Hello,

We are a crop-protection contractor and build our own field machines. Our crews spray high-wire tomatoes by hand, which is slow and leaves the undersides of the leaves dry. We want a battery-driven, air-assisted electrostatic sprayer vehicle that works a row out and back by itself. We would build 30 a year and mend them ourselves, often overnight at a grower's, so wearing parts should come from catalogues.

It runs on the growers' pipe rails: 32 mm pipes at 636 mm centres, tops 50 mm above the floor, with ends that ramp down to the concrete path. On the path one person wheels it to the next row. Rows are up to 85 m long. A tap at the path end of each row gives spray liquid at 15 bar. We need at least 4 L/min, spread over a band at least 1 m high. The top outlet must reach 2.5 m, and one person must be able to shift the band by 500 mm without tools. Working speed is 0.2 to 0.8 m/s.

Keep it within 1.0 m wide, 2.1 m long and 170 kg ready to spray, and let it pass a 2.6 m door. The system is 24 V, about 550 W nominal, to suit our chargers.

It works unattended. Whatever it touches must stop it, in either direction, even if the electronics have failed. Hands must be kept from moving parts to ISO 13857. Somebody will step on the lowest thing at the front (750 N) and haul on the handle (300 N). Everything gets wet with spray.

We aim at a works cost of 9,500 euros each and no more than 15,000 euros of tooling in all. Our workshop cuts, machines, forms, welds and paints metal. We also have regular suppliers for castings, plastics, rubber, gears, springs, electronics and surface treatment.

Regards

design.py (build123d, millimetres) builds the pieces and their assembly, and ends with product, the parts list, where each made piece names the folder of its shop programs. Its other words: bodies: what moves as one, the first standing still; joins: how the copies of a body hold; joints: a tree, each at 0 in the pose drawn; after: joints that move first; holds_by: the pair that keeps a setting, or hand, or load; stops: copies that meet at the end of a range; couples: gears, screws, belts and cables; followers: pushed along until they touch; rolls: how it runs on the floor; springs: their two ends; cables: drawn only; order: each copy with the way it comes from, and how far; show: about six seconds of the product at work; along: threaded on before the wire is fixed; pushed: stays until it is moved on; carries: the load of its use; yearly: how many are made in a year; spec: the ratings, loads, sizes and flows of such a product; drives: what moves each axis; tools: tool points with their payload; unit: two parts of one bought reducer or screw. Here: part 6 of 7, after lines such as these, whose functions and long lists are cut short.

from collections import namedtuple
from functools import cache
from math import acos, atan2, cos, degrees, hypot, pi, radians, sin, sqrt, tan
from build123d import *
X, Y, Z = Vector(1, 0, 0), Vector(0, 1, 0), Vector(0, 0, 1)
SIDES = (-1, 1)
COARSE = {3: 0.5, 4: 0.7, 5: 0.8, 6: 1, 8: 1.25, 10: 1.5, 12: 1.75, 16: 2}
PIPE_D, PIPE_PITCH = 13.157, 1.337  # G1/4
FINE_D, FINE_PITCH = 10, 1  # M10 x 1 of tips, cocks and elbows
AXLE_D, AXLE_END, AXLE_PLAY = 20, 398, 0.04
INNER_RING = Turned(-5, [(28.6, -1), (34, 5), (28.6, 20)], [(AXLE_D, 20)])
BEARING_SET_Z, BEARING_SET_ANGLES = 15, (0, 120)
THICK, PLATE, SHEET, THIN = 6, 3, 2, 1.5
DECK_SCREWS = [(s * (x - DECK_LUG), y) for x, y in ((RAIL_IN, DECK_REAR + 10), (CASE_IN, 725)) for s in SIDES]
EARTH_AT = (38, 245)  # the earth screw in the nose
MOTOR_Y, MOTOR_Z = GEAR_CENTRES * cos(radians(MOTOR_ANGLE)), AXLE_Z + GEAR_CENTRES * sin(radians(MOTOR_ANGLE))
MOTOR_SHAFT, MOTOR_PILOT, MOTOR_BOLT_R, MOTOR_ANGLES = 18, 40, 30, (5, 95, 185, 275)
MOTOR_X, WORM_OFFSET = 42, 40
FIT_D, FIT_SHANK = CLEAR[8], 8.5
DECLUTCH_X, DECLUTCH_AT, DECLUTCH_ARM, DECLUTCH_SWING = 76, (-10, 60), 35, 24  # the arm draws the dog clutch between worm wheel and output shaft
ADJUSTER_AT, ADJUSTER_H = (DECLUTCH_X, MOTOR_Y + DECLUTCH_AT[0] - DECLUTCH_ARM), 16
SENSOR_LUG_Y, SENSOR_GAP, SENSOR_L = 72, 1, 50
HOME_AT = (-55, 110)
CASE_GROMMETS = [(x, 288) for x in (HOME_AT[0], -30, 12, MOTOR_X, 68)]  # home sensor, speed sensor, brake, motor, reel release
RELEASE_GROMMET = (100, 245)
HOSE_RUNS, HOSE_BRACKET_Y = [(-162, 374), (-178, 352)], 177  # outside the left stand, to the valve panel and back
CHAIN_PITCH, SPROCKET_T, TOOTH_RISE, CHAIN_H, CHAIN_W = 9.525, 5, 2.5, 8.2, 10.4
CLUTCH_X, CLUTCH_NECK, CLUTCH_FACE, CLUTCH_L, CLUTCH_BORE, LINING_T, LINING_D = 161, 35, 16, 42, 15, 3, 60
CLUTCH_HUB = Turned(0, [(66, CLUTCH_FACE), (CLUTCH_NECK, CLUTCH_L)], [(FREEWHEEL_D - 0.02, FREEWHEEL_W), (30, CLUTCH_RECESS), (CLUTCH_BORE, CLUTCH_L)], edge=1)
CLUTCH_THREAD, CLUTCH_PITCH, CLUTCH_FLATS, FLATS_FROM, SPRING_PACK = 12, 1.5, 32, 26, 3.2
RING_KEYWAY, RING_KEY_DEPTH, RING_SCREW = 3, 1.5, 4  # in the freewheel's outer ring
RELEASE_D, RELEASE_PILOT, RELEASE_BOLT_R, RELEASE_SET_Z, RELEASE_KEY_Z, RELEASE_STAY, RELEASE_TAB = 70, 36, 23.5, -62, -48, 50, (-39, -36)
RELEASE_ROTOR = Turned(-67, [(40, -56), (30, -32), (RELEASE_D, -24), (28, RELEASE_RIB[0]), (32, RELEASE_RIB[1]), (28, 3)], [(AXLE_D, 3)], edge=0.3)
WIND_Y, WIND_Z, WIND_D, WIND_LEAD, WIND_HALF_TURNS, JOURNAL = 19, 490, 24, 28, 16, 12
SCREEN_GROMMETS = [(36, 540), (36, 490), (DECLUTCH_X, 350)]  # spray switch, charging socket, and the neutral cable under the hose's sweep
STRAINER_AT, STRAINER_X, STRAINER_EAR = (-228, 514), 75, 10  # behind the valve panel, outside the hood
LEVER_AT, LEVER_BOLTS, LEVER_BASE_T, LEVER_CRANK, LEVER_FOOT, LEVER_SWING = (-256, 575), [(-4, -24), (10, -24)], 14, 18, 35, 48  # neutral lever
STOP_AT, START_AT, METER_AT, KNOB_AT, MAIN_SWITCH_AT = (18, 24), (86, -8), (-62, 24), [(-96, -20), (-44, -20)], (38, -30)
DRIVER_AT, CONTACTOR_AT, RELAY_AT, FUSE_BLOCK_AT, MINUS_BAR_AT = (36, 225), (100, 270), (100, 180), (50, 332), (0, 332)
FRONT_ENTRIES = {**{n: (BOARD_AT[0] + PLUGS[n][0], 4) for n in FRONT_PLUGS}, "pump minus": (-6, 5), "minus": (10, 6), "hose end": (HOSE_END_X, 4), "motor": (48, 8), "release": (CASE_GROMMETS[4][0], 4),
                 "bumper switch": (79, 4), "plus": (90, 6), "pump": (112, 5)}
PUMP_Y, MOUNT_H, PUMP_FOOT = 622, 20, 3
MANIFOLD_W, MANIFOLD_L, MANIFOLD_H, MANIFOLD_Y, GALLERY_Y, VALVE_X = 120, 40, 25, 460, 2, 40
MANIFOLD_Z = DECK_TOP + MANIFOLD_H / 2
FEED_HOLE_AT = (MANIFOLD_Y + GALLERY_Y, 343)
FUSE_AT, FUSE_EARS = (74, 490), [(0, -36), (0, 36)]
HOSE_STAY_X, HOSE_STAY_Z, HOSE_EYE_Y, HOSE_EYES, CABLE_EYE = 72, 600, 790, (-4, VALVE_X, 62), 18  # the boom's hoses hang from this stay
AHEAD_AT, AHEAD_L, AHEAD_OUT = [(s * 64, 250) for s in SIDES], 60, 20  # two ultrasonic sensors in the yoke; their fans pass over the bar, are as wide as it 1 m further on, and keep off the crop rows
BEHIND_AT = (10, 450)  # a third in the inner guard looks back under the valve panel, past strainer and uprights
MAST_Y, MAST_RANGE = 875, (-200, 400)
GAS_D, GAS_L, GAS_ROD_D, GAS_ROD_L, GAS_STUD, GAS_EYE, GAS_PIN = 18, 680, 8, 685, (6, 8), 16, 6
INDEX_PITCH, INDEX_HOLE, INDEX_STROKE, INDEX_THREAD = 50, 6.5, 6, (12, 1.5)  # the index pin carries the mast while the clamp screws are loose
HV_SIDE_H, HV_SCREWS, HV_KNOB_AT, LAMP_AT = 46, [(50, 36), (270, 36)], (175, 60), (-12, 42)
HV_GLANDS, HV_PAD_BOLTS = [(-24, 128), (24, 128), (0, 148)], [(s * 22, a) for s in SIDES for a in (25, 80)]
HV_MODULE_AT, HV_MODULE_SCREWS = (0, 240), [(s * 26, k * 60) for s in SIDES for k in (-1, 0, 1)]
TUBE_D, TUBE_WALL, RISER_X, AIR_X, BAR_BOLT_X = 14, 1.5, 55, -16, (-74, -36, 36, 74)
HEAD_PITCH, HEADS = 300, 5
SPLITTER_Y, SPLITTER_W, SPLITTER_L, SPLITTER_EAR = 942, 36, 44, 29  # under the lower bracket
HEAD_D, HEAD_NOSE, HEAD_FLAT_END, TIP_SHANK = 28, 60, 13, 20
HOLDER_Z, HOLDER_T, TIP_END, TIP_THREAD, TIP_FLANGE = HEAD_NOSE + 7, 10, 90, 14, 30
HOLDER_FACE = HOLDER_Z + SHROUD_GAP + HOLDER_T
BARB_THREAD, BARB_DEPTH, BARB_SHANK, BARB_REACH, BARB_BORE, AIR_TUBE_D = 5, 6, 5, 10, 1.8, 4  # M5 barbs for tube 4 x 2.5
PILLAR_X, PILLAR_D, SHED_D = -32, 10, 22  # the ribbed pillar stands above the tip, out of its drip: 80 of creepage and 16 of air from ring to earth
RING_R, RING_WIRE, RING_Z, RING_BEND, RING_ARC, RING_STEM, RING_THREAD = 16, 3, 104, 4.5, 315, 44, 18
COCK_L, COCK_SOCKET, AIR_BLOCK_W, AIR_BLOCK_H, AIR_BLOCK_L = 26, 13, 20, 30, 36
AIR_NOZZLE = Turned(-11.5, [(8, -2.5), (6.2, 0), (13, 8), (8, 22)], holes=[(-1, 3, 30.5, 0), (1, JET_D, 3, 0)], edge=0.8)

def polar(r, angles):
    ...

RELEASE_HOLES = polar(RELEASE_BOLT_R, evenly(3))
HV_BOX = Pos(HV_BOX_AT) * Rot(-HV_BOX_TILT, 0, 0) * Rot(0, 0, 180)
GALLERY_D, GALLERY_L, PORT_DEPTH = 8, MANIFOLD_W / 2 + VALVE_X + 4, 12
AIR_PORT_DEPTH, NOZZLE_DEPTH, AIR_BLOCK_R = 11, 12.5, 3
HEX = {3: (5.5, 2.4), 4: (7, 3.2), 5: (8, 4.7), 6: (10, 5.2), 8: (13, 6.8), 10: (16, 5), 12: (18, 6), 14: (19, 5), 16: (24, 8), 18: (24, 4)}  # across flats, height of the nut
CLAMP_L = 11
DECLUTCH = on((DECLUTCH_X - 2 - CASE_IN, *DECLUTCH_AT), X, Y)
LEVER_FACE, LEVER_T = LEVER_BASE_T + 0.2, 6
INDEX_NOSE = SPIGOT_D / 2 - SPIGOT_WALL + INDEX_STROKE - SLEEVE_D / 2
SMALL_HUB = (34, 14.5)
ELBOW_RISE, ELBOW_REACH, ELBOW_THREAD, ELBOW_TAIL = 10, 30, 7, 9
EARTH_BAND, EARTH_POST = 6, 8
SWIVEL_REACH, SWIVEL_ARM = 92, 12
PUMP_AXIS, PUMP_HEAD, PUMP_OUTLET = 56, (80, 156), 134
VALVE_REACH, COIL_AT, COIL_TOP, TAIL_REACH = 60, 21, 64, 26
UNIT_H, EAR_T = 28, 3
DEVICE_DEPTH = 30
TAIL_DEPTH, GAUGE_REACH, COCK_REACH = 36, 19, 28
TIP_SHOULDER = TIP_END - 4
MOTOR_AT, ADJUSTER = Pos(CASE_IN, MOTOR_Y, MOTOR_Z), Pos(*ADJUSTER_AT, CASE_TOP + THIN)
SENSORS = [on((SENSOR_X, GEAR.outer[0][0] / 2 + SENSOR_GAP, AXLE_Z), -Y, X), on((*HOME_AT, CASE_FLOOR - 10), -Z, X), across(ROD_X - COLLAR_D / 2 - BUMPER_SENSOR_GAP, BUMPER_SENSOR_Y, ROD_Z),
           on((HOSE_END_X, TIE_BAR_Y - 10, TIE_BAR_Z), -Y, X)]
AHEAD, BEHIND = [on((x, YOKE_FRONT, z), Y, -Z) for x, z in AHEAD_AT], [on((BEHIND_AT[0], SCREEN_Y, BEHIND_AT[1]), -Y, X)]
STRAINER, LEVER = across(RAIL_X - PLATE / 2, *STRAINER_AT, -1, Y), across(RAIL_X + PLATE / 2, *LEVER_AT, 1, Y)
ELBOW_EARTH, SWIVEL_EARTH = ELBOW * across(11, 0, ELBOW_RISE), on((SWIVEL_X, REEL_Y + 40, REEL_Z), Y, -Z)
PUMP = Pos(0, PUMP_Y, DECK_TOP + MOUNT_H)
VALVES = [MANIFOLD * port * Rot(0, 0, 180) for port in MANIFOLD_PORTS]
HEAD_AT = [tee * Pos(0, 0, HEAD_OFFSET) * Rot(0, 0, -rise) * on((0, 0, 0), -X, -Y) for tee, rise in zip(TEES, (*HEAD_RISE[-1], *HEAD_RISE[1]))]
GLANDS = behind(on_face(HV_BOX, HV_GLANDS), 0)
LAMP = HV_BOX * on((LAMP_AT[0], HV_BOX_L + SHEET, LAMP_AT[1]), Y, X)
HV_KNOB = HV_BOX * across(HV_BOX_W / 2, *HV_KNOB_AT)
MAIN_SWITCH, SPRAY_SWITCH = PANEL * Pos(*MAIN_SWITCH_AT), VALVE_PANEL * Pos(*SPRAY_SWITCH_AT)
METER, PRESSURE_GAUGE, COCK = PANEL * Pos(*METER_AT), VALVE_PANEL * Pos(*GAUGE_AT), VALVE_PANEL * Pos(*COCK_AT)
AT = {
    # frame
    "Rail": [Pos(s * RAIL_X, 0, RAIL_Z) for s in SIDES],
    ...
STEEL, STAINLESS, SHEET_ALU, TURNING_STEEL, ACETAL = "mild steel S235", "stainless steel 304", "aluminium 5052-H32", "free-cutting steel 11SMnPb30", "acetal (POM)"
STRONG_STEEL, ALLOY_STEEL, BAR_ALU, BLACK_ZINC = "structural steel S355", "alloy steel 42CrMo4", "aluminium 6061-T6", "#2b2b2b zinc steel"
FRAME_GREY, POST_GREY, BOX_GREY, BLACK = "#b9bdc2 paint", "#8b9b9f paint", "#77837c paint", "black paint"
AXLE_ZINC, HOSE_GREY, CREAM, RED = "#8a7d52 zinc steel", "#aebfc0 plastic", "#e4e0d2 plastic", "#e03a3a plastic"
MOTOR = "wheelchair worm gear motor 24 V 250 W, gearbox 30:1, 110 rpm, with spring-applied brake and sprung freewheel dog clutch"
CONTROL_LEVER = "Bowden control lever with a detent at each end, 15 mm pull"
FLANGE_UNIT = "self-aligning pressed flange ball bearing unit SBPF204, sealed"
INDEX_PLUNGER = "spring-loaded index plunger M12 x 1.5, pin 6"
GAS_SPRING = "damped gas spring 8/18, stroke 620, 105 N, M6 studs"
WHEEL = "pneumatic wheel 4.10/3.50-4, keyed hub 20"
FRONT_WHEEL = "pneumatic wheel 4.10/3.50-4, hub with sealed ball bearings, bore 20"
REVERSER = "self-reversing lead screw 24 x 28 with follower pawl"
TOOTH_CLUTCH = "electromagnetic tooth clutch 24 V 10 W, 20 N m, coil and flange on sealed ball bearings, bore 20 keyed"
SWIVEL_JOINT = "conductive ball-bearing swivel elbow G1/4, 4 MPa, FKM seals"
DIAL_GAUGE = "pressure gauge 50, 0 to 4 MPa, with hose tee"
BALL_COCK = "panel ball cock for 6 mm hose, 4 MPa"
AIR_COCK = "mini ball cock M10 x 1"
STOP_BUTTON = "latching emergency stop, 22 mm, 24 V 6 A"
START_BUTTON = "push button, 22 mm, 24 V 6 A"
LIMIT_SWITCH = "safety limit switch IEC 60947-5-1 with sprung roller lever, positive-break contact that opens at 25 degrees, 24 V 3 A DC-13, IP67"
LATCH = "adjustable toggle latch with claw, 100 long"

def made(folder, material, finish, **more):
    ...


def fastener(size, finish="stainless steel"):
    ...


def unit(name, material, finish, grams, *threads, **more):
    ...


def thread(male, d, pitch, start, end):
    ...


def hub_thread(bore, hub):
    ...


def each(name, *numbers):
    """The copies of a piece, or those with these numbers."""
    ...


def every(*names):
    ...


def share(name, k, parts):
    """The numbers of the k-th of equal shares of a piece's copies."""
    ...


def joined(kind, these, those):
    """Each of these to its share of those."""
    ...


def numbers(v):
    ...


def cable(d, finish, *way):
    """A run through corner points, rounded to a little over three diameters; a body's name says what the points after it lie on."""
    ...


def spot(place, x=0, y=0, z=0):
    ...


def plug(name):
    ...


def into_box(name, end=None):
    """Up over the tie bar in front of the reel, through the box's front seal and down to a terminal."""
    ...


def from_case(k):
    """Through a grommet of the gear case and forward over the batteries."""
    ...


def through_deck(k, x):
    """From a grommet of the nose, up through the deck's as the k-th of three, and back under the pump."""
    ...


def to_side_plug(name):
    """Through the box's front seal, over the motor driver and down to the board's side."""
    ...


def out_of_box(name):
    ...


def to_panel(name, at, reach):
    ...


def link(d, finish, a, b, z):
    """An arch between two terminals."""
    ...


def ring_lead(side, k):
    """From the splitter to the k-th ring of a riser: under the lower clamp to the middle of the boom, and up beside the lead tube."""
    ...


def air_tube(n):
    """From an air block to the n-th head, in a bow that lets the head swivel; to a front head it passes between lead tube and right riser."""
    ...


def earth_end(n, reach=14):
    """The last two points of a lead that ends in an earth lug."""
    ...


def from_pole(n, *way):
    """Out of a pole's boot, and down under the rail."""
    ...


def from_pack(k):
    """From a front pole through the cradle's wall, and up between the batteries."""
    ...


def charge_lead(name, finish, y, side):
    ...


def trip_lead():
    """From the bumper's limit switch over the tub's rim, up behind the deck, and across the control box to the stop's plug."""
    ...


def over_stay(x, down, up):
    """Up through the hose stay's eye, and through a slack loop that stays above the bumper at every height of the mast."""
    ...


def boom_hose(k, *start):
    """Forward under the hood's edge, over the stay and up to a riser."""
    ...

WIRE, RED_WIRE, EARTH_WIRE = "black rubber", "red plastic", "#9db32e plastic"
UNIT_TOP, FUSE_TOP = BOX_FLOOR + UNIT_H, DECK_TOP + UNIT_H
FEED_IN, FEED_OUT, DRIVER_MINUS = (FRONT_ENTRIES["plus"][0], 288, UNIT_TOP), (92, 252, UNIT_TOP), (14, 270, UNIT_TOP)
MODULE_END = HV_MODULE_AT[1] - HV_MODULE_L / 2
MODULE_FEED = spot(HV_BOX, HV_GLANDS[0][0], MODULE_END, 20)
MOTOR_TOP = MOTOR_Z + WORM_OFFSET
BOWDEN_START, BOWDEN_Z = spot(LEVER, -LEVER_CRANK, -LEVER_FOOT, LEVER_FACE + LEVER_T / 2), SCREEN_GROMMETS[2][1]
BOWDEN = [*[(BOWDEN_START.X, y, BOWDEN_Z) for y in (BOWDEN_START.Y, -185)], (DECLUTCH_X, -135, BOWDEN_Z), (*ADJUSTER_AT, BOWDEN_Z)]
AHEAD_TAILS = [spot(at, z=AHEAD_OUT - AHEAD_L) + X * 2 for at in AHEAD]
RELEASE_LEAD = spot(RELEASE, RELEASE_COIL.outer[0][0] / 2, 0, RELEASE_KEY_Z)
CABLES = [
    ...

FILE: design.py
    cable(10, WIRE, spot(PRESSURE_GAUGE, -GAUGE_REACH, 0, -TAIL_DEPTH), spot(PRESSURE_GAUGE, -53, 0, -TAIL_DEPTH), (-80, -180, 560), (HOSE_RUNS[1][0], -80, 500),
          *[(HOSE_RUNS[1][0], y, HOSE_RUNS[1][1]) for y in (-80, FEED_HOLE_AT[0])], (-100, FEED_HOLE_AT[0], MANIFOLD_Z), spot(AT["Hose tail"][0], z=TAIL_REACH)),
    boom_hose(0, spot(VALVES[0], z=VALVE_REACH), (-VALVE_X, 735, MANIFOLD_Z)),
    boom_hose(1, spot(VALVES[1], z=VALVE_REACH)),
    boom_hose(2, spot(PUMP, PUMP_OUTLET, 0, PUMP_HEAD[1]), spot(PUMP, 170, 0, PUMP_HEAD[1]), (160, PUMP_Y, MANIFOLD_Z), (150, 750, MANIFOLD_Z)),
    # each air block feeds the shrouds of the two heads above it
    *[air_tube(n) for n in range(len(HEAD_AT))],
    # neutral: the Bowden cable's sheath and its wire
    cable(5, WIRE, BOWDEN_START, *BOWDEN, spot(ADJUSTER, z=ADJUSTER_H)),
    cable(1.6, "stainless steel", "neutral", spot(LEVER, -LEVER_CRANK, -5, LEVER_FACE + LEVER_T / 2), "frame", *BOWDEN, "declutch", spot(MOTOR_AT * DECLUTCH, -DECLUTCH_ARM, 4, 2)),
    # earth: the hose's wire to the elbow, trailing rope, swivel to frame, boom to frame
    cable(1, "copper", "reel", spot(AT["Drum clamp"][0], 6, 0, -CLAMP_L), spot(ELBOW_EARTH, 9, 0, EARTH_BAND / 2)),
    cable(3, "stainless steel", *earth_end(3, 170)[::-1], (EARTH_AT[0], 750, 1.5), (EARTH_AT[0], 620, 1.5)),
    cable(3, EARTH_WIRE, *[spot(SWIVEL_EARTH, SWIVEL_ARM / 2 + EARTH_POST + out) for out in (0, 45)], (-146, 380, 500), (-146, 550, 400), (-125, 668, 348), (DECK_SCREWS[2][0], 697, 348), *earth_end(5, 12)),
    cable(3, EARTH_WIRE, *earth_end(4)[::-1], (CABLE_EYE + 2, HOSE_EYE_Y + 8, 335), (CABLE_EYE + 2, HOSE_EYE_Y, 400), *over_stay(CABLE_EYE + 2, CABLE_EYE + 90, CABLE_EYE + 39), "mast", (56, 945, 700), (30, MAST_Y + 14, 780),
          (30, MAST_Y + 14, 1248), *earth_end(2)),
    # batteries and power
    cable(6, WIRE, *from_pole(1), *from_pole(2)[::-1]),
    cable(6, RED_WIRE, *from_pack(1), *[(FUSE_AT[0], FUSE_AT[1] - 18, FUSE_TOP + rise) for rise in (24, 0)]),
    cable(6, RED_WIRE, (FUSE_AT[0], FUSE_AT[1] + 18, FUSE_TOP), (FUSE_AT[0], FUSE_AT[1] + 18, 420), *into_box("plus", FEED_IN)),
    cable(6, WIRE, *from_pack(0), (0, 470, 420), *into_box("minus", (FRONT_ENTRIES["minus"][0], MINUS_BAR_AT[1] + 10, UNIT_TOP))),
    cable(8, WIRE, (MOTOR_X, MOTOR_Y + 145, MOTOR_TOP + 44), (MOTOR_X, MOTOR_Y + 145, CASE_GROMMETS[3][1]), *from_case(3), *into_box("motor", (FRONT_ENTRIES["motor"][0], 270, UNIT_TOP))),
    cable(5, RED_WIRE, spot(PUMP, -78, 6, PUMP_AXIS + 56), spot(PUMP, -78, 6, 150), (20, 576, 560), *into_box("pump", (FRONT_ENTRIES["pump"][0], RELAY_AT[1] + 8, UNIT_TOP))),
    cable(5, WIRE, spot(PUMP, -92, -6, PUMP_AXIS + 56), spot(PUMP, -92, -6, 170), *into_box("pump minus", (FRONT_ENTRIES["pump minus"][0], MINUS_BAR_AT[1] + 10, UNIT_TOP))),
    link(6, WIRE, (MINUS_BAR_AT[0] + 10, MINUS_BAR_AT[1] - 10, UNIT_TOP), DRIVER_MINUS, 918),
    link(6, RED_WIRE, FEED_OUT, (52, 232, UNIT_TOP), 934), link(4, RED_WIRE, (102, 248, UNIT_TOP), (98, RELAY_AT[1] + 8, UNIT_TOP), 912),
    # the board's links inside the box
    link(3, WIRE, plug("relay"), (RELAY_AT[0] - 8, RELAY_AT[1] - 6, UNIT_TOP), 908), link(3, WIRE, plug("driver"), (20, plug("driver")[1], UNIT_TOP), 908),
    link(3, WIRE, plug("contactor"), (84, 262, UNIT_TOP), 944), link(3, WIRE, plug("supply"), (MINUS_BAR_AT[0] - 10, MINUS_BAR_AT[1] - 10, UNIT_TOP), 908),
    link(4, RED_WIRE, (102, 288, UNIT_TOP), (66, FUSE_BLOCK_AT[1] - 8, UNIT_TOP), 910), link(3, RED_WIRE, plug("supply"), (30, FUSE_BLOCK_AT[1] + 8, UNIT_TOP), 906),
    # brake, sensors and valves
    cable(4, WIRE, (CASE_GROMMETS[2][0], MOTOR_Y + 195, MOTOR_TOP + 30), (CASE_GROMMETS[2][0], MOTOR_Y + 195, CASE_GROMMETS[2][1]), *from_case(2), *into_box("brake")),
    cable(4, WIRE, spot(SENSORS[1], z=-SENSOR_L), (*HOME_AT, CASE_GROMMETS[0][1]), *from_case(0), *into_box("home")),
    cable(4, WIRE, spot(SENSORS[0], z=-SENSOR_L), spot(SENSORS[0], z=-SENSOR_L - 35), (CASE_GROMMETS[1][0], 135, CASE_GROMMETS[1][1]), *from_case(1), *into_box("speed")),
    cable(4, WIRE, *[spot(SENSORS[2], z=-SENSOR_L - out) for out in (0, 21)], (AHEAD_AT[1][0] - 2, 815, AHEAD_AT[1][1]), *through_deck(0, AHEAD_AT[1][0] - 2), *into_box("bumper")),
    *[cable(4, WIRE, tail, *through_deck(k, tail.X), *into_box(name)) for k, (name, tail) in enumerate(zip(("left ahead", "right ahead"), AHEAD_TAILS), 1)], trip_lead(),
    cable(4, WIRE, *out_of_box("behind"), (8, 30, 780), (BEHIND_AT[0], -55, 600), (BEHIND_AT[0], -55, BEHIND_AT[1]), spot(BEHIND[0], z=AHEAD_OUT - AHEAD_L)),
    cable(4, WIRE, *[spot(SENSORS[3], 0, rise, -SENSOR_L - out) for rise, out in ((0, 0), (0, 20), (50, 20))], *to_side_plug("hose end")),
    cable(4, WIRE, RELEASE_LEAD, (RELEASE_LEAD.X, 0, RELEASE_GROMMET[1]), *[(x, *RELEASE_GROMMET) for x in (RELEASE_LEAD.X, CASE_GROMMETS[4][0])], (CASE_GROMMETS[4][0], 135, CASE_GROMMETS[4][1]), *from_case(4),
          *into_box("release")[:2], *to_side_plug("release")),
    *[cable(4, WIRE, spot(valve, 0, COIL_TOP, COIL_AT), spot(valve, 0, COIL_TOP + 50, COIL_AT), *into_box(name)) for valve, name in zip(VALVES, ("left valve", "right valve"))],
    # panels
    to_panel("out speed", KNOB_AT[0], 9), to_panel("meter", METER_AT, 15), to_panel("back speed", KNOB_AT[1], 9), to_panel("stop", STOP_AT, 10), to_panel("main", MAIN_SWITCH_AT, 7), to_panel("start", START_AT, 10),
    cable(4, WIRE, *out_of_box("spray"), (20, 30, 780), *[(SCREEN_GROMMETS[0][0], y, SCREEN_GROMMETS[0][1]) for y in (-40, -170)], spot(SPRAY_SWITCH, z=-90), spot(SPRAY_SWITCH, z=-22)),
    charge_lead("charge", RED_WIRE, FUSE_BLOCK_AT[1] + 8, 1), charge_lead("charge minus", WIRE, MINUS_BAR_AT[1], -1),
    # mast: 24 V up the post, high voltage to the rings
    cable(4, WIRE, *into_box("high voltage")[::-1], (6, 550, 430), (6, 550, 318), (CABLE_EYE - 2, HOSE_EYE_Y, 318), *over_stay(CABLE_EYE - 2, CABLE_EYE + 81, CABLE_EYE + 33), "mast", (50, 945, 700),
          (24, MAST_Y + 10, 780), (24, MAST_Y, 1200), (34, 830, 1240),
          spot(GLANDS[0], z=70), spot(GLANDS[0], z=-20), MODULE_FEED),
    cable(5, WIRE, "mast", spot(HV_BOX, HV_GLANDS[1][0], MODULE_END, 22), spot(GLANDS[1], z=-22), spot(GLANDS[1], z=48), (-60, 860, 1335), (-60, 890, 1276), *[(x, SPLITTER_Y, 1276) for x in (-56, -SPLITTER_L / 2)]),
    cable(3, WIRE, "mast", spot(LAMP, z=-24), spot(HV_BOX, LAMP_AT[0], 155, LAMP_AT[1]), spot(HV_BOX, HV_GLANDS[0][0], 155, 20), MODULE_FEED),
    cable(3, WIRE, "mast", spot(HV_KNOB, z=4 - DEVICE_DEPTH), spot(HV_KNOB, z=-45), spot(HV_BOX, 0, 200, 55), spot(HV_BOX, 0, 200, THIN + UNIT_H)),
    cable(3, EARTH_WIRE, "mast", spot(HV_BOX, HV_GLANDS[2][0], MODULE_END, 22), spot(GLANDS[2], z=-22), spot(GLANDS[2], z=45), (BAR_BOLT_X[0], 760, 1330), *earth_end(1, 34)),
    *[ring_lead(s, k) for s in SIDES for k in range(HEADS)],
]


def axle_body(k):
    corner = lambda name: each(name, *share(name, k, 2))
    return [c for name in ("Roller hub", "Roller disc", "Roller tread", "Roller spacer", "Roller bolt", "Roller nut", "Roller screw", "Wheel washer", "Wheel bolt")
            for c in corner(name)] + each("Inner ring", *share("Inner ring", k, 3)) + each("Bearing screw", *share("Bearing screw", k, 3))


def hinge(name, at, axis=X, **more):
    return {"name": name, "type": "hinge", "on": "frame", "moves": name, "at": numbers(at.position), "axis": numbers(axis), **more}


CLINCHED = {"Lid nut": ["Case wrap-1"], "Manifold nut": ["Deck-1"], "Fuse nut": ["Deck-1"], "Hood nut": each("Hood lug"), "Tub nut": each("Battery stop"), "Guard nut": ["Guard back-1"], "Stay nut": ["Left stand-1"],
            "Tie bar nut": ["Left stand-1", "Right stand-1"], "Deck nut": each("Deck lug"), "Earth nut": ["Nose-1"], "Block nut": each("Fork side"), "Trip stud": ["Fork side-2"], "Adjuster nut": ["Case lid-1"], "Base nut": ["Lever lug-1"],
            "Inner guard nut": ["Inner guard-1"], "Clip nut": ["Inner guard-1"], "Seal nut": ["Control box-1"], "Top nut": ["Valve panel-1"], "Splitter nut": ["Boom bracket-1"],
            "Box nut": ["Control box-1"], "Box lid nut": ["Control box-1"], "Unit nut": ["Control box-1"], "Standoff": ["Control box-1"], "Bridge nut": ["Guide frame-1"], "Console nut": ["Control panel-1"],
            "Pad nut": ["Mast box-1"], "Mast box nut": ["Mast box-1"], "Yoke nut": ["Bumper yoke-1"], "Anchor nut": ["Reel core-1"]}
LIQUID_BAR, AIR_BAR = 15, 3
FRONT_WHEELS = ("left front wheel", "right front wheel")
ROLLER_BODIES = {"lower guide roller": "Long roller-1", "upper guide roller": "Long roller-2", "left guide roller": "Side roller-1", "right guide roller": "Side roller-2",
                 "reel idler": "Reel idler-1", "wind idler": "Wind idler-1"}

product = {
    "name": "Greenhouse electrostatic sprayer vehicle",
    "yearly": 30,
    "pieces": {
        "Rail": made("rail", STEEL, FRAME_GREY),
        "Rail sleeve": made("rail_sleeve", STEEL, FRAME_GREY),
        "Rear member": made("rear_member", STEEL, FRAME_GREY),
        "Cross member": made("cross_member", STEEL, FRAME_GREY),
        "Case side": made("case_side", STEEL, FRAME_GREY),
        "Motor side": made("motor_side", STEEL, FRAME_GREY),
        "Case wrap": made("case_wrap", STEEL, FRAME_GREY),
        "Sensor lug": made("sensor_lug", STEEL, FRAME_GREY),
        "Fork side": made("fork_side", STEEL, FRAME_GREY),
        "Nose": made("nose", STEEL, FRAME_GREY),
        "Deck": made("deck", STEEL, FRAME_GREY),
        "Deck lug": made("deck_lug", STEEL, FRAME_GREY),
        "Deck screw": fastener("ISO7380 M6x12"),
        "Deck nut": {"bought": "CLINCH M6"},
        "Hose stay": made("hose_stay", STEEL, FRAME_GREY),
        "Hose eye": made("hose_eye", STEEL, FRAME_GREY),
        "Earth screw": fastener("ISO4762 M6x12"),
        "Earth nut": {"bought": "CLINCH M6"},
        "Cradle": made("cradle", STEEL, FRAME_GREY),
        "Battery spacer": made("battery_spacer", STEEL, FRAME_GREY),
        "Gusset": made("gusset", STEEL, FRAME_GREY),
        "Mast socket": made("mast_socket", STEEL, FRAME_GREY),
        "Bumper yoke": made("bumper_yoke", STEEL, FRAME_GREY),
        "Hood seat": made("hood_seat", STEEL, FRAME_GREY),
        "Hood lug": made("hood_lug", STEEL, FRAME_GREY),
        "Case lid": made("case_lid", STEEL, FRAME_GREY),
        "Rail cap": unit("soft tube plug 30 x 30", "TPE", "black plastic", 6),
        "Lid screw": fastener("ISO7380 M5x8"),
        "Lid nut": {"bought": "CLINCH M5"},
        "Grommet": unit("cable grommet 14 x 8.6 x 2", "rubber EPDM", "black rubber", 1),
        "Plate grommet": unit("cable grommet 14 x 8.6 x 3", "rubber EPDM", "black rubber", 1),
        "Gear motor": unit(MOTOR, "aluminium A380", "dark grey paint", 5810, *[thread(False, 6, 1, (0, y, z), (-12, y, z)) for y, z in polar(MOTOR_BOLT_R, MOTOR_ANGLES)]),
        "Motor shaft": unit(MOTOR, "steel C45", "steel", 160),
        "Declutch arm": unit(MOTOR, "steel C45", "zinc steel", 30),
        "Cable adjuster": unit("Bowden cable adjuster M6 x 20", "brass CW617N", "nickel", 9, thread(True, 6, 1, 0, -20)),
        "Adjuster nut": {"bought": "CLINCH M6"},
        "Motor bolt": fastener("ISO4762 M6x12"),
        "Pinion": made("pinion", "steel C45", "blackened steel"),
        "Gear": made("gear", "steel C45", "blackened steel"),
        "Rear axle": made("rear_axle", ALLOY_STEEL, AXLE_ZINC),
        "Front axle": made("front_axle", ALLOY_STEEL, AXLE_ZINC),
        "Bearing housing": unit(FLANGE_UNIT, "steel DC01", BLACK_ZINC, 260),

        "Inner ring": unit(FLANGE_UNIT, "bearing steel 100Cr6", "blackened steel", 70, *[thread(False, 6, 1, *[(*polar(d / 2, [a - 90])[0], BEARING_SET_Z) for d in (AXLE_D, INNER_RING.outer[0][0])]) for a in BEARING_SET_ANGLES]),
        "Bearing screw": {"bought": "ISO4026 M6x6"},
        "Fit bolt": unit("hexagon fit bolt DIN 610 M8 x 20, shank 9 k6, 8.8", "bolt steel 23MnB4", BLACK_ZINC, 14, thread(True, 8, COARSE[8], -FIT_SHANK, -20)),
        "Fit washer": unit("plain washer ISO 7091 M8", STEEL, "zinc steel", 2),
        "Housing bolt": fastener("ISO4017 M8x20", BLACK_ZINC),
        "Housing nut": fastener("ISO7040 M8"),
        "Gear screw": {"bought": "ISO4026 M6x8"},
        "Wheel key": unit("parallel key DIN 6885 A 6 x 6 x 40", "steel C45", "steel", 11),
        "Key": unit("parallel key DIN 6885 A 6 x 6 x 20", "steel C45", "steel", 5),
        "Roller hub": made("roller_hub", TURNING_STEEL, BLACK_ZINC),
        "Roller disc": made("roller_disc", BAR_ALU, "#3d3226 paint"),
        "Roller tread": made("roller_tread", "TPU", "#aedca4 plastic"),
        "Roller spacer": unit("spacer 6.4 x 10 x 45", STEEL, "zinc steel", 16),
        "Roller bolt": fastener("ISO4017 M6x70"),
        "Roller nut": fastener("ISO7040 M6"),
        "Roller screw": {"bought": "ISO4026 M6x8"},
        "Tyre": unit(WHEEL, "rubber NR", "black rubber", 1000),
        "Rim": unit(WHEEL, "steel DC01", "#a9aca6 paint", 750),
        "Front tyre": unit(FRONT_WHEEL, "rubber NR", "black rubber", 1000),
        "Front rim": unit(FRONT_WHEEL, "steel DC01", "#a9aca6 paint", 720),
        "Wheel sleeve": unit(FRONT_WHEEL, "bearing steel 100Cr6", "steel", 100),
        "Wheel washer": unit("large washer 8.4 x 30 x 2", STAINLESS, "stainless steel", 10),
        "Wheel bolt": fastener("ISO4017 M8x20"),
        "Speed sensor": unit("Hall gear-tooth sensor M12 x 1, from module 1, 10-30 V NPN, IP67", "brass C360", "nickel", 30, thread(True, 12, 1, 0, -SENSOR_L)),
        "Home sensor": unit("magnetic proximity sensor M12 x 1, range 120, 10-30 V NPN, IP67", "brass C360", "nickel", 30, thread(True, 12, 1, 0, -SENSOR_L)),
        "Bumper sensor": unit("inductive proximity sensor M12 x 1, range 4, 10-30 V NPN, IP67", "brass C360", "nickel", 30, thread(True, 12, 1, 0, -SENSOR_L)),
        "Hose end sensor": unit("optical sensor M12 x 1 with background suppression, range 150, 10-30 V NPN, IP67", "brass C360", "nickel", 30, thread(True, 12, 1, 0, -SENSOR_L)),
        "Sensor nut": fastener("ISO4035 M12x1"),
        "Ahead sensor": unit("ultrasonic sensor M18 x 1, fan 30 x 20 degrees, range 250 to 2500, 10-30 V, NPN echo pulse, IP67", "brass C360", "nickel", 60, thread(True, 18, 1, 0, -AHEAD_L)),
        "Behind sensor": unit("ultrasonic sensor M18 x 1, fan 50 x 20 degrees, range 250 to 2500, 10-30 V, NPN echo pulse, IP67", "PBT-GF30 V0", "black plastic", 30, thread(True, 18, 1, 0, -AHEAD_L)),
        "Ahead nut": unit("lock nut M18 x 1", "brass C360", "nickel", 8, thread(False, 18, 1, 0, HEX[18][1])),
        "Battery": unit("sealed lead-acid battery 12 V 35 Ah, case U1, M6 insert poles, 168 high", "ABS", "dark grey plastic", 11000),
        "Pole boot": unit("battery terminal boot for 6 mm2 cable", "rubber EPDM", "black rubber", 6),
        "Battery stop": made("battery_stop", STEEL, FRAME_GREY),
        "Battery pad": made("battery_pad", "foam", "black rubber"),
        "Tub half": made("tub_half", "HDPE", "#4b5058 plastic"),
        "Tub plug": unit("soft snap-in plug for a 10 mm hole", "TPE", "#a9adb2 plastic", 1),
        "Tub spacer": unit("spacer 6.4 x 10 x 3", STAINLESS, "stainless steel", 1),
        "Tub washer": unit("large washer ISO 7093 M6", STAINLESS, "stainless steel", 3),
        "Tub screw": fastener("ISO4017 M6x16"),
        "Tub nut": {"bought": "CLINCH M6"},
        "Left stand": made("left_stand", STEEL, BLACK),
        "Right stand": made("right_stand", STEEL, BLACK),
        "Stand bolt": fastener("ISO4017 M8x45"),
        "Stand nut": fastener("ISO7040 M8"),
        "Reel shaft": made("reel_shaft", STAINLESS, "stainless steel"),
        "Reel hub": made("reel_hub", TURNING_STEEL, BLACK_ZINC),
        "Reel flange": made("reel_flange", SHEET_ALU, BLACK),
        "Reel core": made("reel_core", STEEL, BLACK),
        "Flange bolt": fastener("ISO7380 M6x10"),
        "Reel screw": {"bought": "ISO4026 M6x8"},
        "Tie rod": fastener("ROD M6x262"),
        "Tie nut": fastener("ISO7040 M6"),
        "Standpipe": made("standpipe", STAINLESS, "stainless steel"),
        "Hose elbow": unit("hose elbow, taper thread M10 x 1 DIN 158, to 8.5", "brass CW617N", "brass", 35, thread(True, FINE_D, FINE_PITCH, 0, -ELBOW_THREAD)),
        "Drum clamp": unit("stepless hose clamp for 14 mm hose", STAINLESS, "stainless steel", 4),
        "Hose anchor": unit("two-hole pipe saddle 13 x 20", STAINLESS, "stainless steel", 20),
        "Anchor screw": fastener("ISO7380 M5x8"),
        "Anchor nut": {"bought": "CLINCH M5"},
        "Elbow earth clamp": unit("earthing clamp for 9 mm pipe, with screw terminal", "brass CW617N", "nickel", 5),
        "Hose clamp": unit("stepless hose clamp for 10 mm hose", STAINLESS, "stainless steel", 3),
        "Hose coil": unit("coil of braided PVC spray hose 8.5 x 14 with earth wire, 100 m, 5 MPa", "PVC", HOSE_GREY, 12000),
        "Hose stopper": unit("hose ball stop for 14 mm hose", "rubber EPDM", "#b5242c rubber", 25),
        "Clutch key": unit("parallel key DIN 6885-3 A 6 x 4 x 14", "steel C45", "steel", 2.5),
        "Freewheel": unit("one-way clutch CSK20PP, both rings keyed, 50 N m", "bearing steel 100Cr6", "steel", 120),
        "Clutch hub": made("clutch_hub", TURNING_STEEL, BLACK_ZINC, threads=[thread(True, CLUTCH_NECK, CLUTCH_PITCH, CLUTCH_HUB.outer[-1][1] - CLUTCH_THREAD, CLUTCH_HUB.outer[-1][1])]),
        "Ring screw": unit("dog point set screw ISO 4028 M4 x 10", STAINLESS, "stainless steel", 1, thread(True, RING_SCREW, COARSE[RING_SCREW], 0, -8)),
        "Clutch bush": made("clutch_bush", "phosphor bronze", "bronze"),
        "Clutch lining": made("clutch_lining", "phenolic laminate", "#6b4a2b plastic"),
        "Clutch sprocket": unit("plate sprocket 06B, 30 teeth, bore 41", "steel C45", "steel", 210),
        "Pressure plate": made("pressure_plate", STEEL, "zinc steel"),
        "Disc spring": unit("pack of four nested disc springs 61.5 x 35.5 x 0.7, 760 N", "spring steel", "blackened steel", 44),
        "Clutch nut": unit("self-locking slotted nut M35 x 1.5", "steel C45", "zinc steel", 65, thread(False, CLUTCH_NECK, CLUTCH_PITCH, 0, 8)),
        "Clutch washer": unit("large washer 8.4 x 30 x 2", STAINLESS, "stainless steel", 10),
        "Clutch bolt": fastener("ISO4017 M8x20"),
        "Release rotor": unit(TOOTH_CLUTCH, "steel C45", "blackened steel", 420, thread(False, 6, COARSE[6], *[(0, -d / 2, RELEASE_SET_Z) for d in (AXLE_D, RELEASE_ROTOR.outer[0][0])])),
        "Release coil": unit(TOOTH_CLUTCH, "steel C45", "blackened steel", 480),
        "Release flange": unit(TOOTH_CLUTCH, "steel C45", "blackened steel", 380, *[thread(False, 5, COARSE[5], *[(x, y, -SPROCKET_T / 2 - z) for z in (0, 10)]) for x, y in RELEASE_HOLES]),
        "Release screw": fastener("ISO4762 M5x12"),
        "Axle sprocket": unit("plate sprocket 06B, 40 teeth, bore 36, three holes", "steel C45", "steel", 400),
        "Shaft sprocket": unit("sprocket 06B, 15 teeth, bore 20", "steel C45", "steel", 100, hub_thread(AXLE_D, SMALL_HUB)),
        "Screw sprocket": unit("sprocket 06B, 30 teeth, bore 12", "steel C45", "steel", 320, hub_thread(JOURNAL, SMALL_HUB)),
        "Sprocket screw": {"bought": "ISO4026 M6x10"},
        "Reel chain": unit("roller chain 06B-1, 154 links", "steel C45", "blackened steel", 600),
        "Wind chain": unit("roller chain 06B-1, 82 links", "steel C45", "blackened steel", 320),
        "Reel idler": made("reel_idler", ACETAL, "black plastic"),
        "Reel idler sleeve": unit("spacer 6.4 x 12 x 15", STAINLESS, "stainless steel", 10),
        "Reel idler bolt": fastener("ISO4017 M6x30"),
        "Wind idler": made("wind_idler", ACETAL, "black plastic"),
        "Wind idler sleeve": unit("spacer 6.4 x 12 x 35", STAINLESS, "stainless steel", 22),
        "Wind idler bolt": fastener("ISO4017 M6x50"),
        "Idler washer": unit("large washer ISO 7093 M6", STAINLESS, "stainless steel", 3),
        "Idler nut": fastener("ISO7040 M6"),
        "Guard back": made("guard_back", STEEL, BLACK),
        "Idler plate": made("idler_plate", SHEET_ALU, BLACK),
        "Guard cover": made("guard_cover", SHEET_ALU, BLACK),
        "Wind guard": made("wind_guard", SHEET_ALU, BLACK),
        "Guard post": made("guard_post", "stainless steel 303", "stainless steel"),
        "Wind guard post": made("wind_guard_post", "stainless steel 303", "stainless steel"),
        "Guard spacer": unit("spacer 5.3 x 10 x 25", STEEL, "zinc steel", 11),
        "Guard screw": fastener("ISO4762 M5x35"),
        "Guard nut": {"bought": "CLINCH M5"},
        "Post screw": fastener("ISO7380 M5x10"),
        "Tie bar": made("tie_bar", SHEET_ALU, BLACK),
        "Tie bar screw": fastener("ISO7380 M5x8"),
        "Tie bar nut": {"bought": "CLINCH M5"},
        "Hose bracket": made("hose_bracket", STEEL, BLACK),
        "Hose grommet": unit("cable grommet 14 x 10 x 2", "rubber EPDM", "black rubber", 1),
        "Drag plunger": unit("spring plunger M12 x 1 with nylon pad, 20 N", "stainless steel 303", "stainless steel", 18, thread(True, 12, 1, 6, 30)),
        "Plunger nut": fastener("ISO4035 M12x1"),
        "Swivel spindle": unit(SWIVEL_JOINT, "brass CW617N", "brass", 30, thread(True, PIPE_D, PIPE_PITCH, 0, -10)),
        "Swivel body": unit(SWIVEL_JOINT, "brass CW617N", "brass", 130),
        "Swivel earth clamp": unit("earthing clamp for 12 mm pipe, with screw terminal", "brass CW617N", "nickel", 6),
        "Swivel stay": made("swivel_stay", STEEL, BLACK),
        "Stay screw": fastener("ISO4762 M5x8"),
        "Strainer": unit("T-line strainer with screw-off bowl, 80 mesh stainless, 4 MPa", "PA6-GF30", "black plastic", 140, *[thread(False, 5, COARSE[5], (s * STRAINER_EAR, 0, 0), (s * STRAINER_EAR, 0, 10)) for s in SIDES]),
        "Strainer screw": fastener("ISO4762 M5x12"),
        "Stay nut": {"bought": "CLINCH M5"},
        "Wind screw": unit(REVERSER, "steel C45", "steel", 800),
        "Pawl": unit(REVERSER, "phosphor bronze", "bronze", 16),
        "Pawl cover": made("pawl_cover", STAINLESS, "stainless steel"),
        "Pawl screw": fastener("ISO4762 M4x10"),
        "Carriage": made("carriage", ACETAL, "black plastic"),
        "Wind bush": made("wind_bush", "phosphor bronze", "bronze"),
        "Bush screw": fastener("ISO4762 M5x14"),
        "Bush nut": fastener("ISO7040 M5"),
        "Guide rod": made("guide_rod", "stainless steel 303", "stainless steel"),
        "Rod screw": fastener("ISO4762 M6x14"),
        "Inner guard": made("inner_guard", SHEET_ALU, BLACK),
        "Inner guard screw": fastener("ISO7380 M5x8"),
        "Inner guard nut": {"bought": "CLINCH M5"},
        "Hose clip": unit("rubber-lined P-clip DIN 3016, 10 x 15", STAINLESS, "black rubber", 8),
        "Clip washer": unit("large washer ISO 7093 M6", STAINLESS, "stainless steel", 3),
        "Clip bolt": fastener("ISO4017 M6x12"),
        "Clip nut": {"bought": "CLINCH M6"},
        "Air pump": unit("oil-free piston air pump 24 V 250 W, 100 L/min at 0.7 bar, with inlet filter and 3 bar relief valve", "aluminium A380", "aluminium", 6500),
        "Rubber mount": unit("rubber buffer 20 x 20, M6 studs", "rubber NR", "black rubber", 18, thread(True, 6, 1, 0, -10), thread(True, 6, 1, MOUNT_H, MOUNT_H + 11)),
        "Mount nut": fastener("ISO7040 M6"),
        "Manifold": made("manifold", "brass C360", "brass"),
        "Solenoid valve": unit("solenoid valve G1/4, normally closed, 24 V 8 W, 3 MPa, FKM", "brass CW617N", "brass", 300, thread(True, PIPE_D, PIPE_PITCH, 0, 1 - PORT_DEPTH)),
        "Hose tail": unit("hose tail G1/4 to 6", "brass CW617N", "brass", 22, thread(True, PIPE_D, PIPE_PITCH, 0, 1 - PORT_DEPTH)),
        "Manifold screw": fastener("ISO4762 M5x30"),
        "Manifold nut": {"bought": "CLINCH M5"},
        "Main fuse": unit("fuse holder with 40 A strip fuse, 32 V", "PA6-GF30 V0", "black plastic", 40),
        "Fuse screw": fastener("ISO4762 M4x8"),
        "Fuse nut": {"bought": "CLINCH M4"},
        "Control box": made("control_box", SHEET_ALU, FRAME_GREY),
        "Box lid": made("box_lid", SHEET_ALU, FRAME_GREY),
        "Lid gasket": made("lid_gasket", "foam", "black rubber"),
        "Box bolt": fastener("ISO4762 M6x10"),
        "Box nut": {"bought": "CLINCH M6"},
        "Box lid screw": fastener("ISO7380 M4x8"),
        "Box lid nut": {"bought": "CLINCH M4"},
        "Front seal": made("front_seal", "rubber EPDM", "black rubber"),
        "Rear seal": made("rear_seal", "rubber EPDM", "black rubber"),
        "Seal frame": made("seal_frame", SHEET_ALU, FRAME_GREY),
        "Seal screw": fastener("ISO7380 M4x12"),
        "Seal nut": {"bought": "CLINCH M4"},
        "Controller board": made("controller_board", "FR4", "green"),
        "Standoff": {"bought": "STANDOFF M3x10"},
        "Board screw": fastener("ISO7045 M3x6"),
        "Motor driver": unit("reversing PWM motor driver 24 V 40 A", "aluminium 6063-T6", "black anodised aluminium", 280),
        "Contactor": unit("DC contactor 60 A, coil 24 V 5 W", "PBT-GF30 V0", "black plastic", 190),
        "Pump relay": unit("fused relay with 20 A blade fuse, coil 24 V 2 W", "PBT-GF30 V0", "black plastic", 45),
        "Fuse block": unit("blade fuse block, 32 V, with fuses of 5 A and 10 A", "PBT-GF30 V0", "black plastic", 45),
        "Minus bar": unit("covered distribution block, one pole, six ways, 80 A", "PBT-GF30 V0", "black plastic", 70),
        "Unit screw": fastener("ISO4762 M4x8"),
        "Unit nut": {"bought": "CLINCH M4"},
        "Guide frame": made("guide_frame", STAINLESS, "stainless steel"),
        "Guide bridge": made("guide_bridge", STAINLESS, "stainless steel"),
        "Long roller": made("long_roller", ACETAL, CREAM),
        "Long pin": made("long_pin", "stainless steel 303", "stainless steel"),
        "Side roller": made("side_roller", ACETAL, CREAM),
        "Side pin": made("side_pin", "stainless steel 303", "stainless steel"),
        "Pin screw": fastener("ISO7380 M5x10"),
        "Bridge screw": fastener("ISO7380 M5x6"),
        "Bridge nut": {**fastener("CLINCH M5"), "material": "stainless steel A286, hardened"},  # the kind made for stainless sheet
        "Guide bolt": fastener("ISO4017 M8x45"),
        "Guide nut": fastener("ISO7040 M8"),
        "Upright": made("upright", STEEL, FRAME_GREY),
        "Handle loop": made("handle_loop", STEEL, FRAME_GREY),
        "Handle tab": made("handle_tab", STEEL, FRAME_GREY),
        "Lever lug": made("lever_lug", STEEL, FRAME_GREY),
        "Lever base": unit(CONTROL_LEVER, "PA6-GF30", "black plastic", 35),
        "Neutral lever": unit(CONTROL_LEVER, "aluminium A380", FRAME_GREY, 28),
        "Base screw": fastener("ISO4762 M5x20"),
        "Base nut": {"bought": "CLINCH M5"},
        "Upright sleeve": made("upright_sleeve", STEEL, FRAME_GREY),
        "Valve panel": made("valve_panel", STEEL, BLACK),
        "Top screw": fastener("ISO7380 M5x6"),
        "Top nut": {"bought": "CLINCH M5"},
        "Panel bolt": fastener("ISO4017 M6x35"),
        "Panel nut": fastener("ISO7040 M6"),
        "Gauge": unit(DIAL_GAUGE, STAINLESS, "chrome", 130, thread(True, 42, 1.5, 0, -20)),
        "Gauge dial": unit(DIAL_GAUGE, "aluminium 1050-H14", "white paint", 4),
        "Gauge nut": unit("ring nut M42 x 1.5", "PA6", "black plastic", 5, thread(False, 42, 1.5, 0, 6)),
        "Main cock": unit(BALL_COCK, "brass CW617N", "brass", 150, thread(True, 12, 1, 0, 8), thread(False, 3, 0.5, 16, 10)),
        "Cock lever": unit(BALL_COCK, "PA6", RED, 6),
        "Lever screw": fastener("ISO7045 M3x6"),
        "Spray switch": unit("toggle switch 24 V 6 A, M12 bush", "PBT-GF30 V0", "chrome", 20, thread(True, 12, 1, 0, 9)),
        "Switch nut": fastener("ISO4035 M12x1"),
        "Charge socket": unit("keyed charging socket, 3 pole, 24 V 7 A, M16", "zinc", "nickel", 20, thread(True, 16, 1, 0, -12)),
        "Socket nut": fastener("ISO4035 M16x1"),
        "Hood": made("hood", "HDPE", "#1fa344 plastic"),
        "Panel gasket": made("panel_gasket", "foam", "black rubber"),
        "Control panel": made("control_panel", SHEET_ALU, BLACK),
        "Console bolt": fastener("ISO4762 M6x10"),
        "Console nut": {"bought": "CLINCH M6"},
        "Stop switch": unit(STOP_BUTTON, "PBT-GF30 V0", "black plastic", 35, thread(True, 22, 1.5, 0, -14)),
        "Stop mushroom": unit(STOP_BUTTON, "PC", RED, 10),
        "Start switch": unit(START_BUTTON, "PBT-GF30 V0", "black plastic", 30, thread(True, 22, 1.5, 0, -14)),
        "Start button": unit(START_BUTTON, "PC", "#3f9a6a plastic", 3),
        "Button nut": unit("ring nut M22 x 1.5", "PA6", "black plastic", 2, thread(False, 22, 1.5, 0, 6)),
        "Battery meter": unit("battery level meter 24 V, M30 body", "ABS", "black plastic", 30, thread(True, 30, 1.5, 0, -14)),
        "Meter nut": unit("ring nut M30 x 1.5", "PA6", "black plastic", 3, thread(False, 30, 1.5, 0, 6)),
        "Speed setter": unit("sealed potentiometer 10k, M10 bush, knurled shaft", "zinc", "nickel", 18, thread(True, 10, 0.75, 0, 7)),
        "Voltage setter": unit("sealed potentiometer 5k, M10 bush, knurled shaft", "zinc", "nickel", 18, thread(True, 10, 0.75, 0, 7)),
        "Setter nut": fastener("ISO4035 M10x0.75", "blackened steel"),
        "Knob": unit("push-on knob 25 for a knurled 6 mm shaft", "ABS", "black plastic", 5),
        "Main switch": unit("toggle switch 24 V 10 A, M12 bush", "PBT-GF30 V0", "chrome", 20, thread(True, 12, 1, 0, 9)),
        "Latch base": unit(LATCH, STAINLESS, "stainless steel", 16),
        "Latch claw": unit(LATCH, STAINLESS, "stainless steel", 34),
        "Latch screw": fastener("ISO7380 M4x14"),
        "Latch washer": unit("large washer ISO 7093 M4", STAINLESS, "stainless steel", 1),
        "Latch nut": fastener("ISO10511 M4"),
        "Hood screw": unit("star grip screw M6 x 12", "PA6", "black plastic", 14, thread(True, 6, 1, 0, -12)),
        "Hood nut": {"bought": "CLINCH M6"},
        "Bumper bar": made("bumper_bar", STRONG_STEEL, "zinc steel"),
        "Bumper rod": made("bumper_rod", STRONG_STEEL, "zinc steel"),
        "Bumper cap": unit("soft tube plug 30", "TPE", "black plastic", 5),
        "Bumper collar": unit("set collar DIN 705 B 30", TURNING_STEEL, "zinc steel", 104),
        "Collar pin": unit("spring pin ISO 8752 8 x 45", STAINLESS, "stainless steel", 11),
        "Bumper buffer": unit("cellular polyurethane buffer ring 29 x 44 x 40, 0.45 g/cm3", "rubber PU", "black rubber", 15),
        "Bumper guide": made("bumper_guide", ACETAL, "grey plastic"),
        "Block washer": fastener("ISO7089 M6"),
        "Block screw": fastener("ISO4762 M6x65"),
        "Block nut": {"bought": "CLINCH M6"},
        "Yoke bush": made("yoke_bush", ACETAL, "grey plastic"),
        "Yoke washer": fastener("ISO7089 M6"),
        "Yoke screw": fastener("ISO4762 M6x20"),
        "Yoke nut": {"bought": "CLINCH M6"},
        "Bumper spring": made("bumper_spring", STAINLESS, "stainless steel"),
        "Rod cap": unit("tube plug 30 x 2.5", "TPE", "black plastic", 5),
        "Bumper switch": unit(LIMIT_SWITCH, "PA6-GF30", "black plastic", 60),
        "Trip lever": unit(LIMIT_SWITCH, "aluminium A380", "aluminium", 15),
        "Trip stud": {"bought": "STUD M4x30"},
        "Trip nut": fastener("ISO10511 M4"),
        "Inner mast": made("inner_mast", ALLOY_STEEL, "zinc steel"),
        "Socket screw": {"bought": "ISO4026 M6x6"},
        "Mast buffer": unit("rubber buffer ring 24 x 38 x 20", "rubber EPDM", "black rubber", 16),
        "Gas spring seat": made("gas_spring_seat", BAR_ALU, "aluminium"),
        "Gas spring cylinder": unit(GAS_SPRING, STEEL, BLACK, 330),
        "Gas spring rod": unit(GAS_SPRING, "steel C45", "chrome", 275, thread(True, GAS_STUD[0], COARSE[6], 0, GAS_STUD[1])),
        "Gas spring eye": unit("gas spring eye M6, hole 6.2", TURNING_STEEL, "zinc steel", 10, thread(False, GAS_STUD[0], COARSE[6], 0, GAS_STUD[1] + 2)),
        "Eye pin": unit("spring pin ISO 8752 6 x 40", STAINLESS, "stainless steel", 6),
        "Glider pin": unit("spring pin ISO 8752 4 x 6", STAINLESS, "stainless steel", 0.4),
        "Mast glider": made("mast_glider", ACETAL, CREAM),
        "Mast liner": made("mast_liner", ACETAL, CREAM),
        "Mast sleeve": made("mast_sleeve", STEEL, POST_GREY),
        "Stop pin": unit("dog point set screw ISO 4028 M8 x 25", STAINLESS, "stainless steel", 7, thread(True, 8, 1.25, 0, -21)),
        "Stop nut": fastener("ISO4032 M8"),
        "Index body": unit(INDEX_PLUNGER, "stainless steel 303", "stainless steel", 20, thread(True, *INDEX_THREAD, 0, INDEX_NOSE)),
        "Index pin": unit(INDEX_PLUNGER, "stainless steel 303", "black plastic", 16),
        "Clamp screw": unit("star grip screw M8 x 16", "PA6", "black plastic", 28, thread(True, 8, 1.25, 0, -16)),
        "Post": made("post", STEEL, POST_GREY),
        "Post cap": unit("soft tube plug 34", "TPE", "grey plastic", 6),
        "Post collar": made("post_collar", STEEL, POST_GREY),
        "Collar screw": unit("star grip screw M6 x 10", "PA6", "black plastic", 13, thread(True, 6, 1, 0, -10)),
        "Boom bracket": made("boom_bracket", STEEL, POST_GREY),
        "Clamp bar": made("clamp_bar", BAR_ALU, "#9aa3a3 anodised aluminium"),
        "Clamp cap": made("clamp_cap", BAR_ALU, "#9aa3a3 anodised aluminium"),
        "Earth lug": unit("ring terminal M6", "copper", "tin", 2),
        "Bar screw": fastener("ISO4762 M6x30"),
        "Tube screw": fastener("ISO4026 M5x8", "stainless steel"),
        "Box gusset": made("box_gusset", STEEL, POST_GREY),
        "Box pad": made("box_pad", STEEL, POST_GREY),
        "Mast box": made("mast_box", SHEET_ALU, BOX_GREY),
        "Mast box lid": made("mast_box_lid", SHEET_ALU, BOX_GREY),
        "Pad screw": fastener("ISO7380 M5x8"),
        "Pad nut": {"bought": "CLINCH M5"},
        "Mast box screw": fastener("ISO7380 M4x6"),
        "Mast box nut": {"bought": "CLINCH M4"},
        "Charger module": unit("potted high-voltage module 24 V 8 W, +4 to 6 kV, limited to 0.5 mA, with bleed resistor", "PBT-GF30 V0", "black plastic", 320,
                               *[thread(False, 4, COARSE[4], (x, y, 0), (x, y, 9)) for x, y in HV_MODULE_SCREWS]),
        "Module screw": fastener("ISO7380 M4x8"),
        "Gland": fastener("GLAND M12", "black plastic"),
        "Gland nut": fastener("ISO4035 M12x1.5"),
        "Lamp plate": made("lamp_plate", "acrylic", "white plastic"),
        "Warning lamp": unit("LED beacon 24 V 1 W, M22", "PC", "#8e1b24 plastic", 35, thread(True, 22, 1.5, 0, -16)),
        "Liquid riser": made("liquid_riser", STAINLESS, "stainless steel"),
        "Air riser": made("air_riser", STAINLESS, "stainless steel"),
        "Lead tube": made("lead_tube", STAINLESS, "stainless steel"),
        "Splitter": unit("potted high-voltage splitter, 10 kV, ten ways with 100 megohm each and flying leads", "PBT-GF30 V0", "black plastic", 80),
        "Splitter screw": fastener("ISO4762 M4x10"),
        "Splitter nut": {"bought": "CLINCH M4"},
        "Tube plug": made("tube_plug", STAINLESS, "stainless steel"),
        "Tube tail": made("tube_tail", STAINLESS, "stainless steel"),
        "Head tee": made("head_tee", STAINLESS, "stainless steel"),
        "Tee plug": made("tee_plug", STAINLESS, "stainless steel"),
        "Barrel seal": {"bought": "ORING 11x1.5", "material": "rubber FKM", "finish": "black rubber"},
        "Nose seal": {"bought": "ORING 9x1.5", "material": "rubber FKM", "finish": "black rubber"},
        "Head spring": unit("wave spring washer 12.3 x 20 x 0.4, 2 high, 300 N at 0.7", STAINLESS, "stainless steel", 0.6),
        "Head washer": unit("thick washer DIN 7349 M8", STAINLESS, "#2a2a2a stainless steel", 9),
        "Head nut": fastener("DIN1587 M8", "#2a2a2a stainless steel"),
        "Head body": made("head_body", ACETAL, "black plastic"),
        "Tip seal": {"bought": "ORING 10x1.5", "material": "rubber FKM", "finish": "black rubber"},
        "Spray tip": unit("60 degree hollow-cone nozzle M10 x 1 with ceramic orifice and drip check, 0.5 L/min at 1.5 MPa", "brass CW617N", "brass", 65, thread(True, FINE_D, FINE_PITCH, HEAD_NOSE, HEAD_NOSE - TIP_SHANK), thread(True, TIP_THREAD, 1, HOLDER_Z, TIP_SHOULDER)),
        "Shroud gasket": unit("flat gasket 14 x 30 x 1", "rubber FKM", "black rubber", 1),
        "Ring holder": made("ring_holder", "PP", "black plastic"),
        "Holder nut": unit("lock nut M14 x 1", "PA6", "black plastic", 1, thread(False, TIP_THREAD, 1, 0, HEX[TIP_THREAD][1])),
        "Ring pillar": made("ring_pillar", "PP", "black plastic", threads=[thread(False, RING_WIRE, COARSE[3], *[(s * PILLAR_D / 2, 0, RING_Z - HOLDER_FACE) for s in SIDES])]),
        "Ring electrode": made("ring_electrode", STAINLESS, "blackened steel", threads=[thread(True, RING_WIRE, COARSE[3], (-RING_STEM, 0, 0), (RING_THREAD - RING_STEM, 0, 0))]),
        "Lead lug": unit("ring terminal M3", "copper", "tin", 1),
        "Ring nut": fastener("ISO4032 M3"),
        "Air tee": made("air_tee", STAINLESS, "stainless steel"),
        "Air cock": unit(AIR_COCK, "brass CW617N", "black paint", 32, thread(False, FINE_D, FINE_PITCH, 0, COCK_SOCKET), thread(True, FINE_D, FINE_PITCH, COCK_L, COCK_L + AIR_PORT_DEPTH - 1)),
        "Air lever": unit(AIR_COCK, "PA6", "#e5482d plastic", 4),
        "Air block": made("air_block", BAR_ALU, "black anodised aluminium"),
        "Air nozzle": made("air_nozzle", BAR_ALU, "black anodised aluminium", threads=[thread(True, 8, COARSE[8], AIR_NOZZLE.start, AIR_NOZZLE.outer[0][1])]),
        "Air barb": unit("barb fitting M5 for tube 4 x 2.5", "brass CW617N", "nickel", 2, thread(True, BARB_THREAD, COARSE[BARB_THREAD], 0, -BARB_SHANK)),
    },
    "bodies": {
        "frame": [],
        "rear axle": [*axle_body(0), *every("Rear axle", "Tyre", "Rim", "Gear", "Release rotor", "Release flange", "Axle sprocket", "Release screw"), *each("Wheel key", 1, 2, 3, 4), *each("Key", 1, 2), "Gear screw-1", "Sprocket screw-1"],
        "front axle": [*axle_body(1), *every("Front axle", "Wheel sleeve"), *each("Wheel key", 5, 6)],
        **{name: [f"Front tyre-{n}", f"Front rim-{n}"] for n, name in enumerate(FRONT_WHEELS, 1)},
        "motor output": ["Motor shaft-1", "Pinion-1", "Key-3", "Gear screw-2"],
        "reel": [*every("Reel shaft", "Reel hub", "Reel flange", "Reel core", "Flange bolt", "Reel screw", "Tie rod", "Tie nut", "Standpipe", "Hose elbow", "Drum clamp", "Hose coil",
                        "Hose anchor", "Anchor screw", "Anchor nut", "Elbow earth clamp", "Clutch key", "Freewheel", "Clutch hub", "Ring screw",
                        "Clutch bush", "Clutch lining", "Clutch sprocket", "Pressure plate", "Disc spring", "Clutch nut", "Clutch washer", "Clutch bolt", "Shaft sprocket", "Swivel spindle"), *each("Key", 4, 5), *each("Inner ring", 5, 6),
                 *each("Bearing screw", 9, 10, 11, 12), "Sprocket screw-2"],
        "level-wind": ["Wind screw-1", "Screw sprocket-1", "Sprocket screw-3"],
        "traverse": every("Carriage", "Pawl cover", "Pawl screw"),
        "pawl": ["Pawl-1"],
        "bumper": every("Bumper bar", "Bumper rod", "Bumper cap", "Bumper collar", "Collar pin", "Bumper buffer", "Rod cap"),
        "trip lever": ["Trip lever-1"],
        "neutral": ["Neutral lever-1"],
        "declutch": ["Declutch arm-1"],
        "mast": [*every("Mast liner", "Mast sleeve", "Stop pin", "Stop nut", "Clamp screw", "Post", "Post cap", "Post collar", "Collar screw", "Gas spring rod", "Gas spring eye", "Eye pin",
                        "Boom bracket", "Clamp bar", "Clamp cap", "Index body", "Bar screw", "Tube screw", "Box gusset", "Box pad", "Mast box", "Mast box lid", "Pad screw",
                        "Pad nut", "Mast box screw", "Mast box nut", "Charger module", "Module screw", "Gland", "Gland nut", "Lamp plate", "Warning lamp", "Voltage setter", "Liquid riser", "Air riser",
                        "Lead tube", "Splitter", "Splitter screw", "Splitter nut", "Tube plug", "Tube tail", "Head tee", "Head washer", "Head nut", "Head body", "Tip seal", "Spray tip", "Ring holder", "Ring electrode", "Lead lug", "Ring nut", "Air tee", "Air cock",
                        "Air lever", "Air block", "Air nozzle", "Air barb", "Shroud gasket", "Tee plug", "Barrel seal", "Nose seal", "Head spring", "Holder nut", "Ring pillar"), "Button nut-3", "Setter nut-3", "Knob-3", *each("Hose clamp", 12, 13, 14), *each("Earth lug", 1, 2)],
        "index pin": ["Index pin-1"],
        **{name: [copy] for name, copy in ROLLER_BODIES.items()},
    },
    "joins": [
        # Screws that have no lock nut get thread locker, and the threads of fittings, cocks and nozzles get anaerobic sealant; neither is listed
        # MIG fillets on the steel frame, bumper, handle and post
        *[[a, b, "weld"] for a in every("Rear member", "Cross member", "Cradle") for b in each("Rail")], *joined("weld", each("Rail sleeve"), [*["Rail-1"] * 3, *["Rail-2"] * 3, *["Rear member-1"] * 2]),
        *joined("weld", every("Case side", "Motor side"), each("Rail")), *joined("weld", every("Case side", "Motor side"), ["Case wrap-1"]), ["Sensor lug-1", "Case wrap-1", "weld"],
        *[j for name in ("Fork side", "Hood seat", "Hood lug") for j in joined("weld", each(name), each("Rail"))], *joined("weld", each("Fork side"), ["Nose-1"]), *joined("weld", each("Battery spacer"), ["Cradle-1"]),
        *[[a, b, "weld"] for a in each("Gusset") for b in ("Nose-1", "Cross member-1", "Mast socket-1", "Bumper yoke-1")], *joined("weld", each("Fork side"), ["Bumper yoke-1"]), *joined("weld", each("Bumper rod"), ["Bumper bar-1"]),
        *joined("weld", every("Upright", "Handle tab"), ["Handle loop-1"]), *joined("weld", each("Upright"), each("Rail")), *joined("weld", each("Upright sleeve"), each("Upright")),
        *joined("weld", each("Deck lug"), every("Rail", "Fork side")), ["Hose stay-1", "Cross member-1", "weld"], ["Hose eye-1", "Hose stay-1", "weld"], ["Lever lug-1", "Upright-2", "weld"],
        *joined("weld", ["Mast sleeve-1", "Boom bracket-1", "Box gusset-1"], ["Post-1"]), ["Post collar-1", "Boom bracket-2", "weld"], ["Box pad-1", "Box gusset-1", "weld"],
        # hot-gas seams on the polypropylene insulators
        *joined("weld", each("Ring pillar"), each("Ring holder")),
        # liquid-tight TIG seams on the stainless reel shaft and risers
        ["Standpipe-1", "Reel shaft-1", "weld"],
        *joined("weld", each("Head tee"), each("Liquid riser")), *joined("weld", each("Tee plug"), each("Head tee")), *joined("weld", each("Air tee"), ["Air riser-1"]),
        *joined("weld", each("Tube plug"), every("Liquid riser", "Air riser", "Lead tube", "Lead tube")), *joined("weld", each("Tube tail"), every("Liquid riser", "Air riser")),
        *[j for name, sheets in CLINCHED.items() for j in joined("press", each(name), sheets)],
        *joined("press", each("Collar pin"), each("Bumper collar")), *joined("press", each("Collar pin"), 2 * each("Bumper rod")), *joined("press", each("Bumper cap"), ["Bumper bar-1"]), *joined("press", each("Rod cap"), each("Bumper rod")),

        *joined("press", each("Bumper buffer"), each("Bumper rod")), *joined("press", each("Pole boot"), 2 * each("Battery")), ["Freewheel-1", "Clutch hub-1", "press"], *[["Eye pin-1", copy, "press"] for copy in every("Post", "Post collar")],
        *joined("press", each("Rail cap"), each("Rail")), ["Post cap-1", "Post-1", "press"], *joined("press", every("Glider pin", "Mast buffer"), ["Inner mast-1"]), *joined("press", each("Knob"), every("Speed setter", "Voltage setter")),
        *joined("snap", each("Grommet"), [*["Case wrap-1"] * 5, *["Cradle-1"] * 2, "Hose eye-1", "Deck-1", *["Inner guard-1"] * 3]),
        *joined("snap", each("Plate grommet"), ["Motor side-1", "Nose-1", "Nose-1"]), *joined("snap", each("Tub plug"), each("Tub half")),
        ["Panel gasket-1", "Control panel-1", "glue"], ["Lid gasket-1", "Box lid-1", "glue"], *joined("glue", each("Battery pad"), every("Battery stop", "Cradle", "Cradle")),
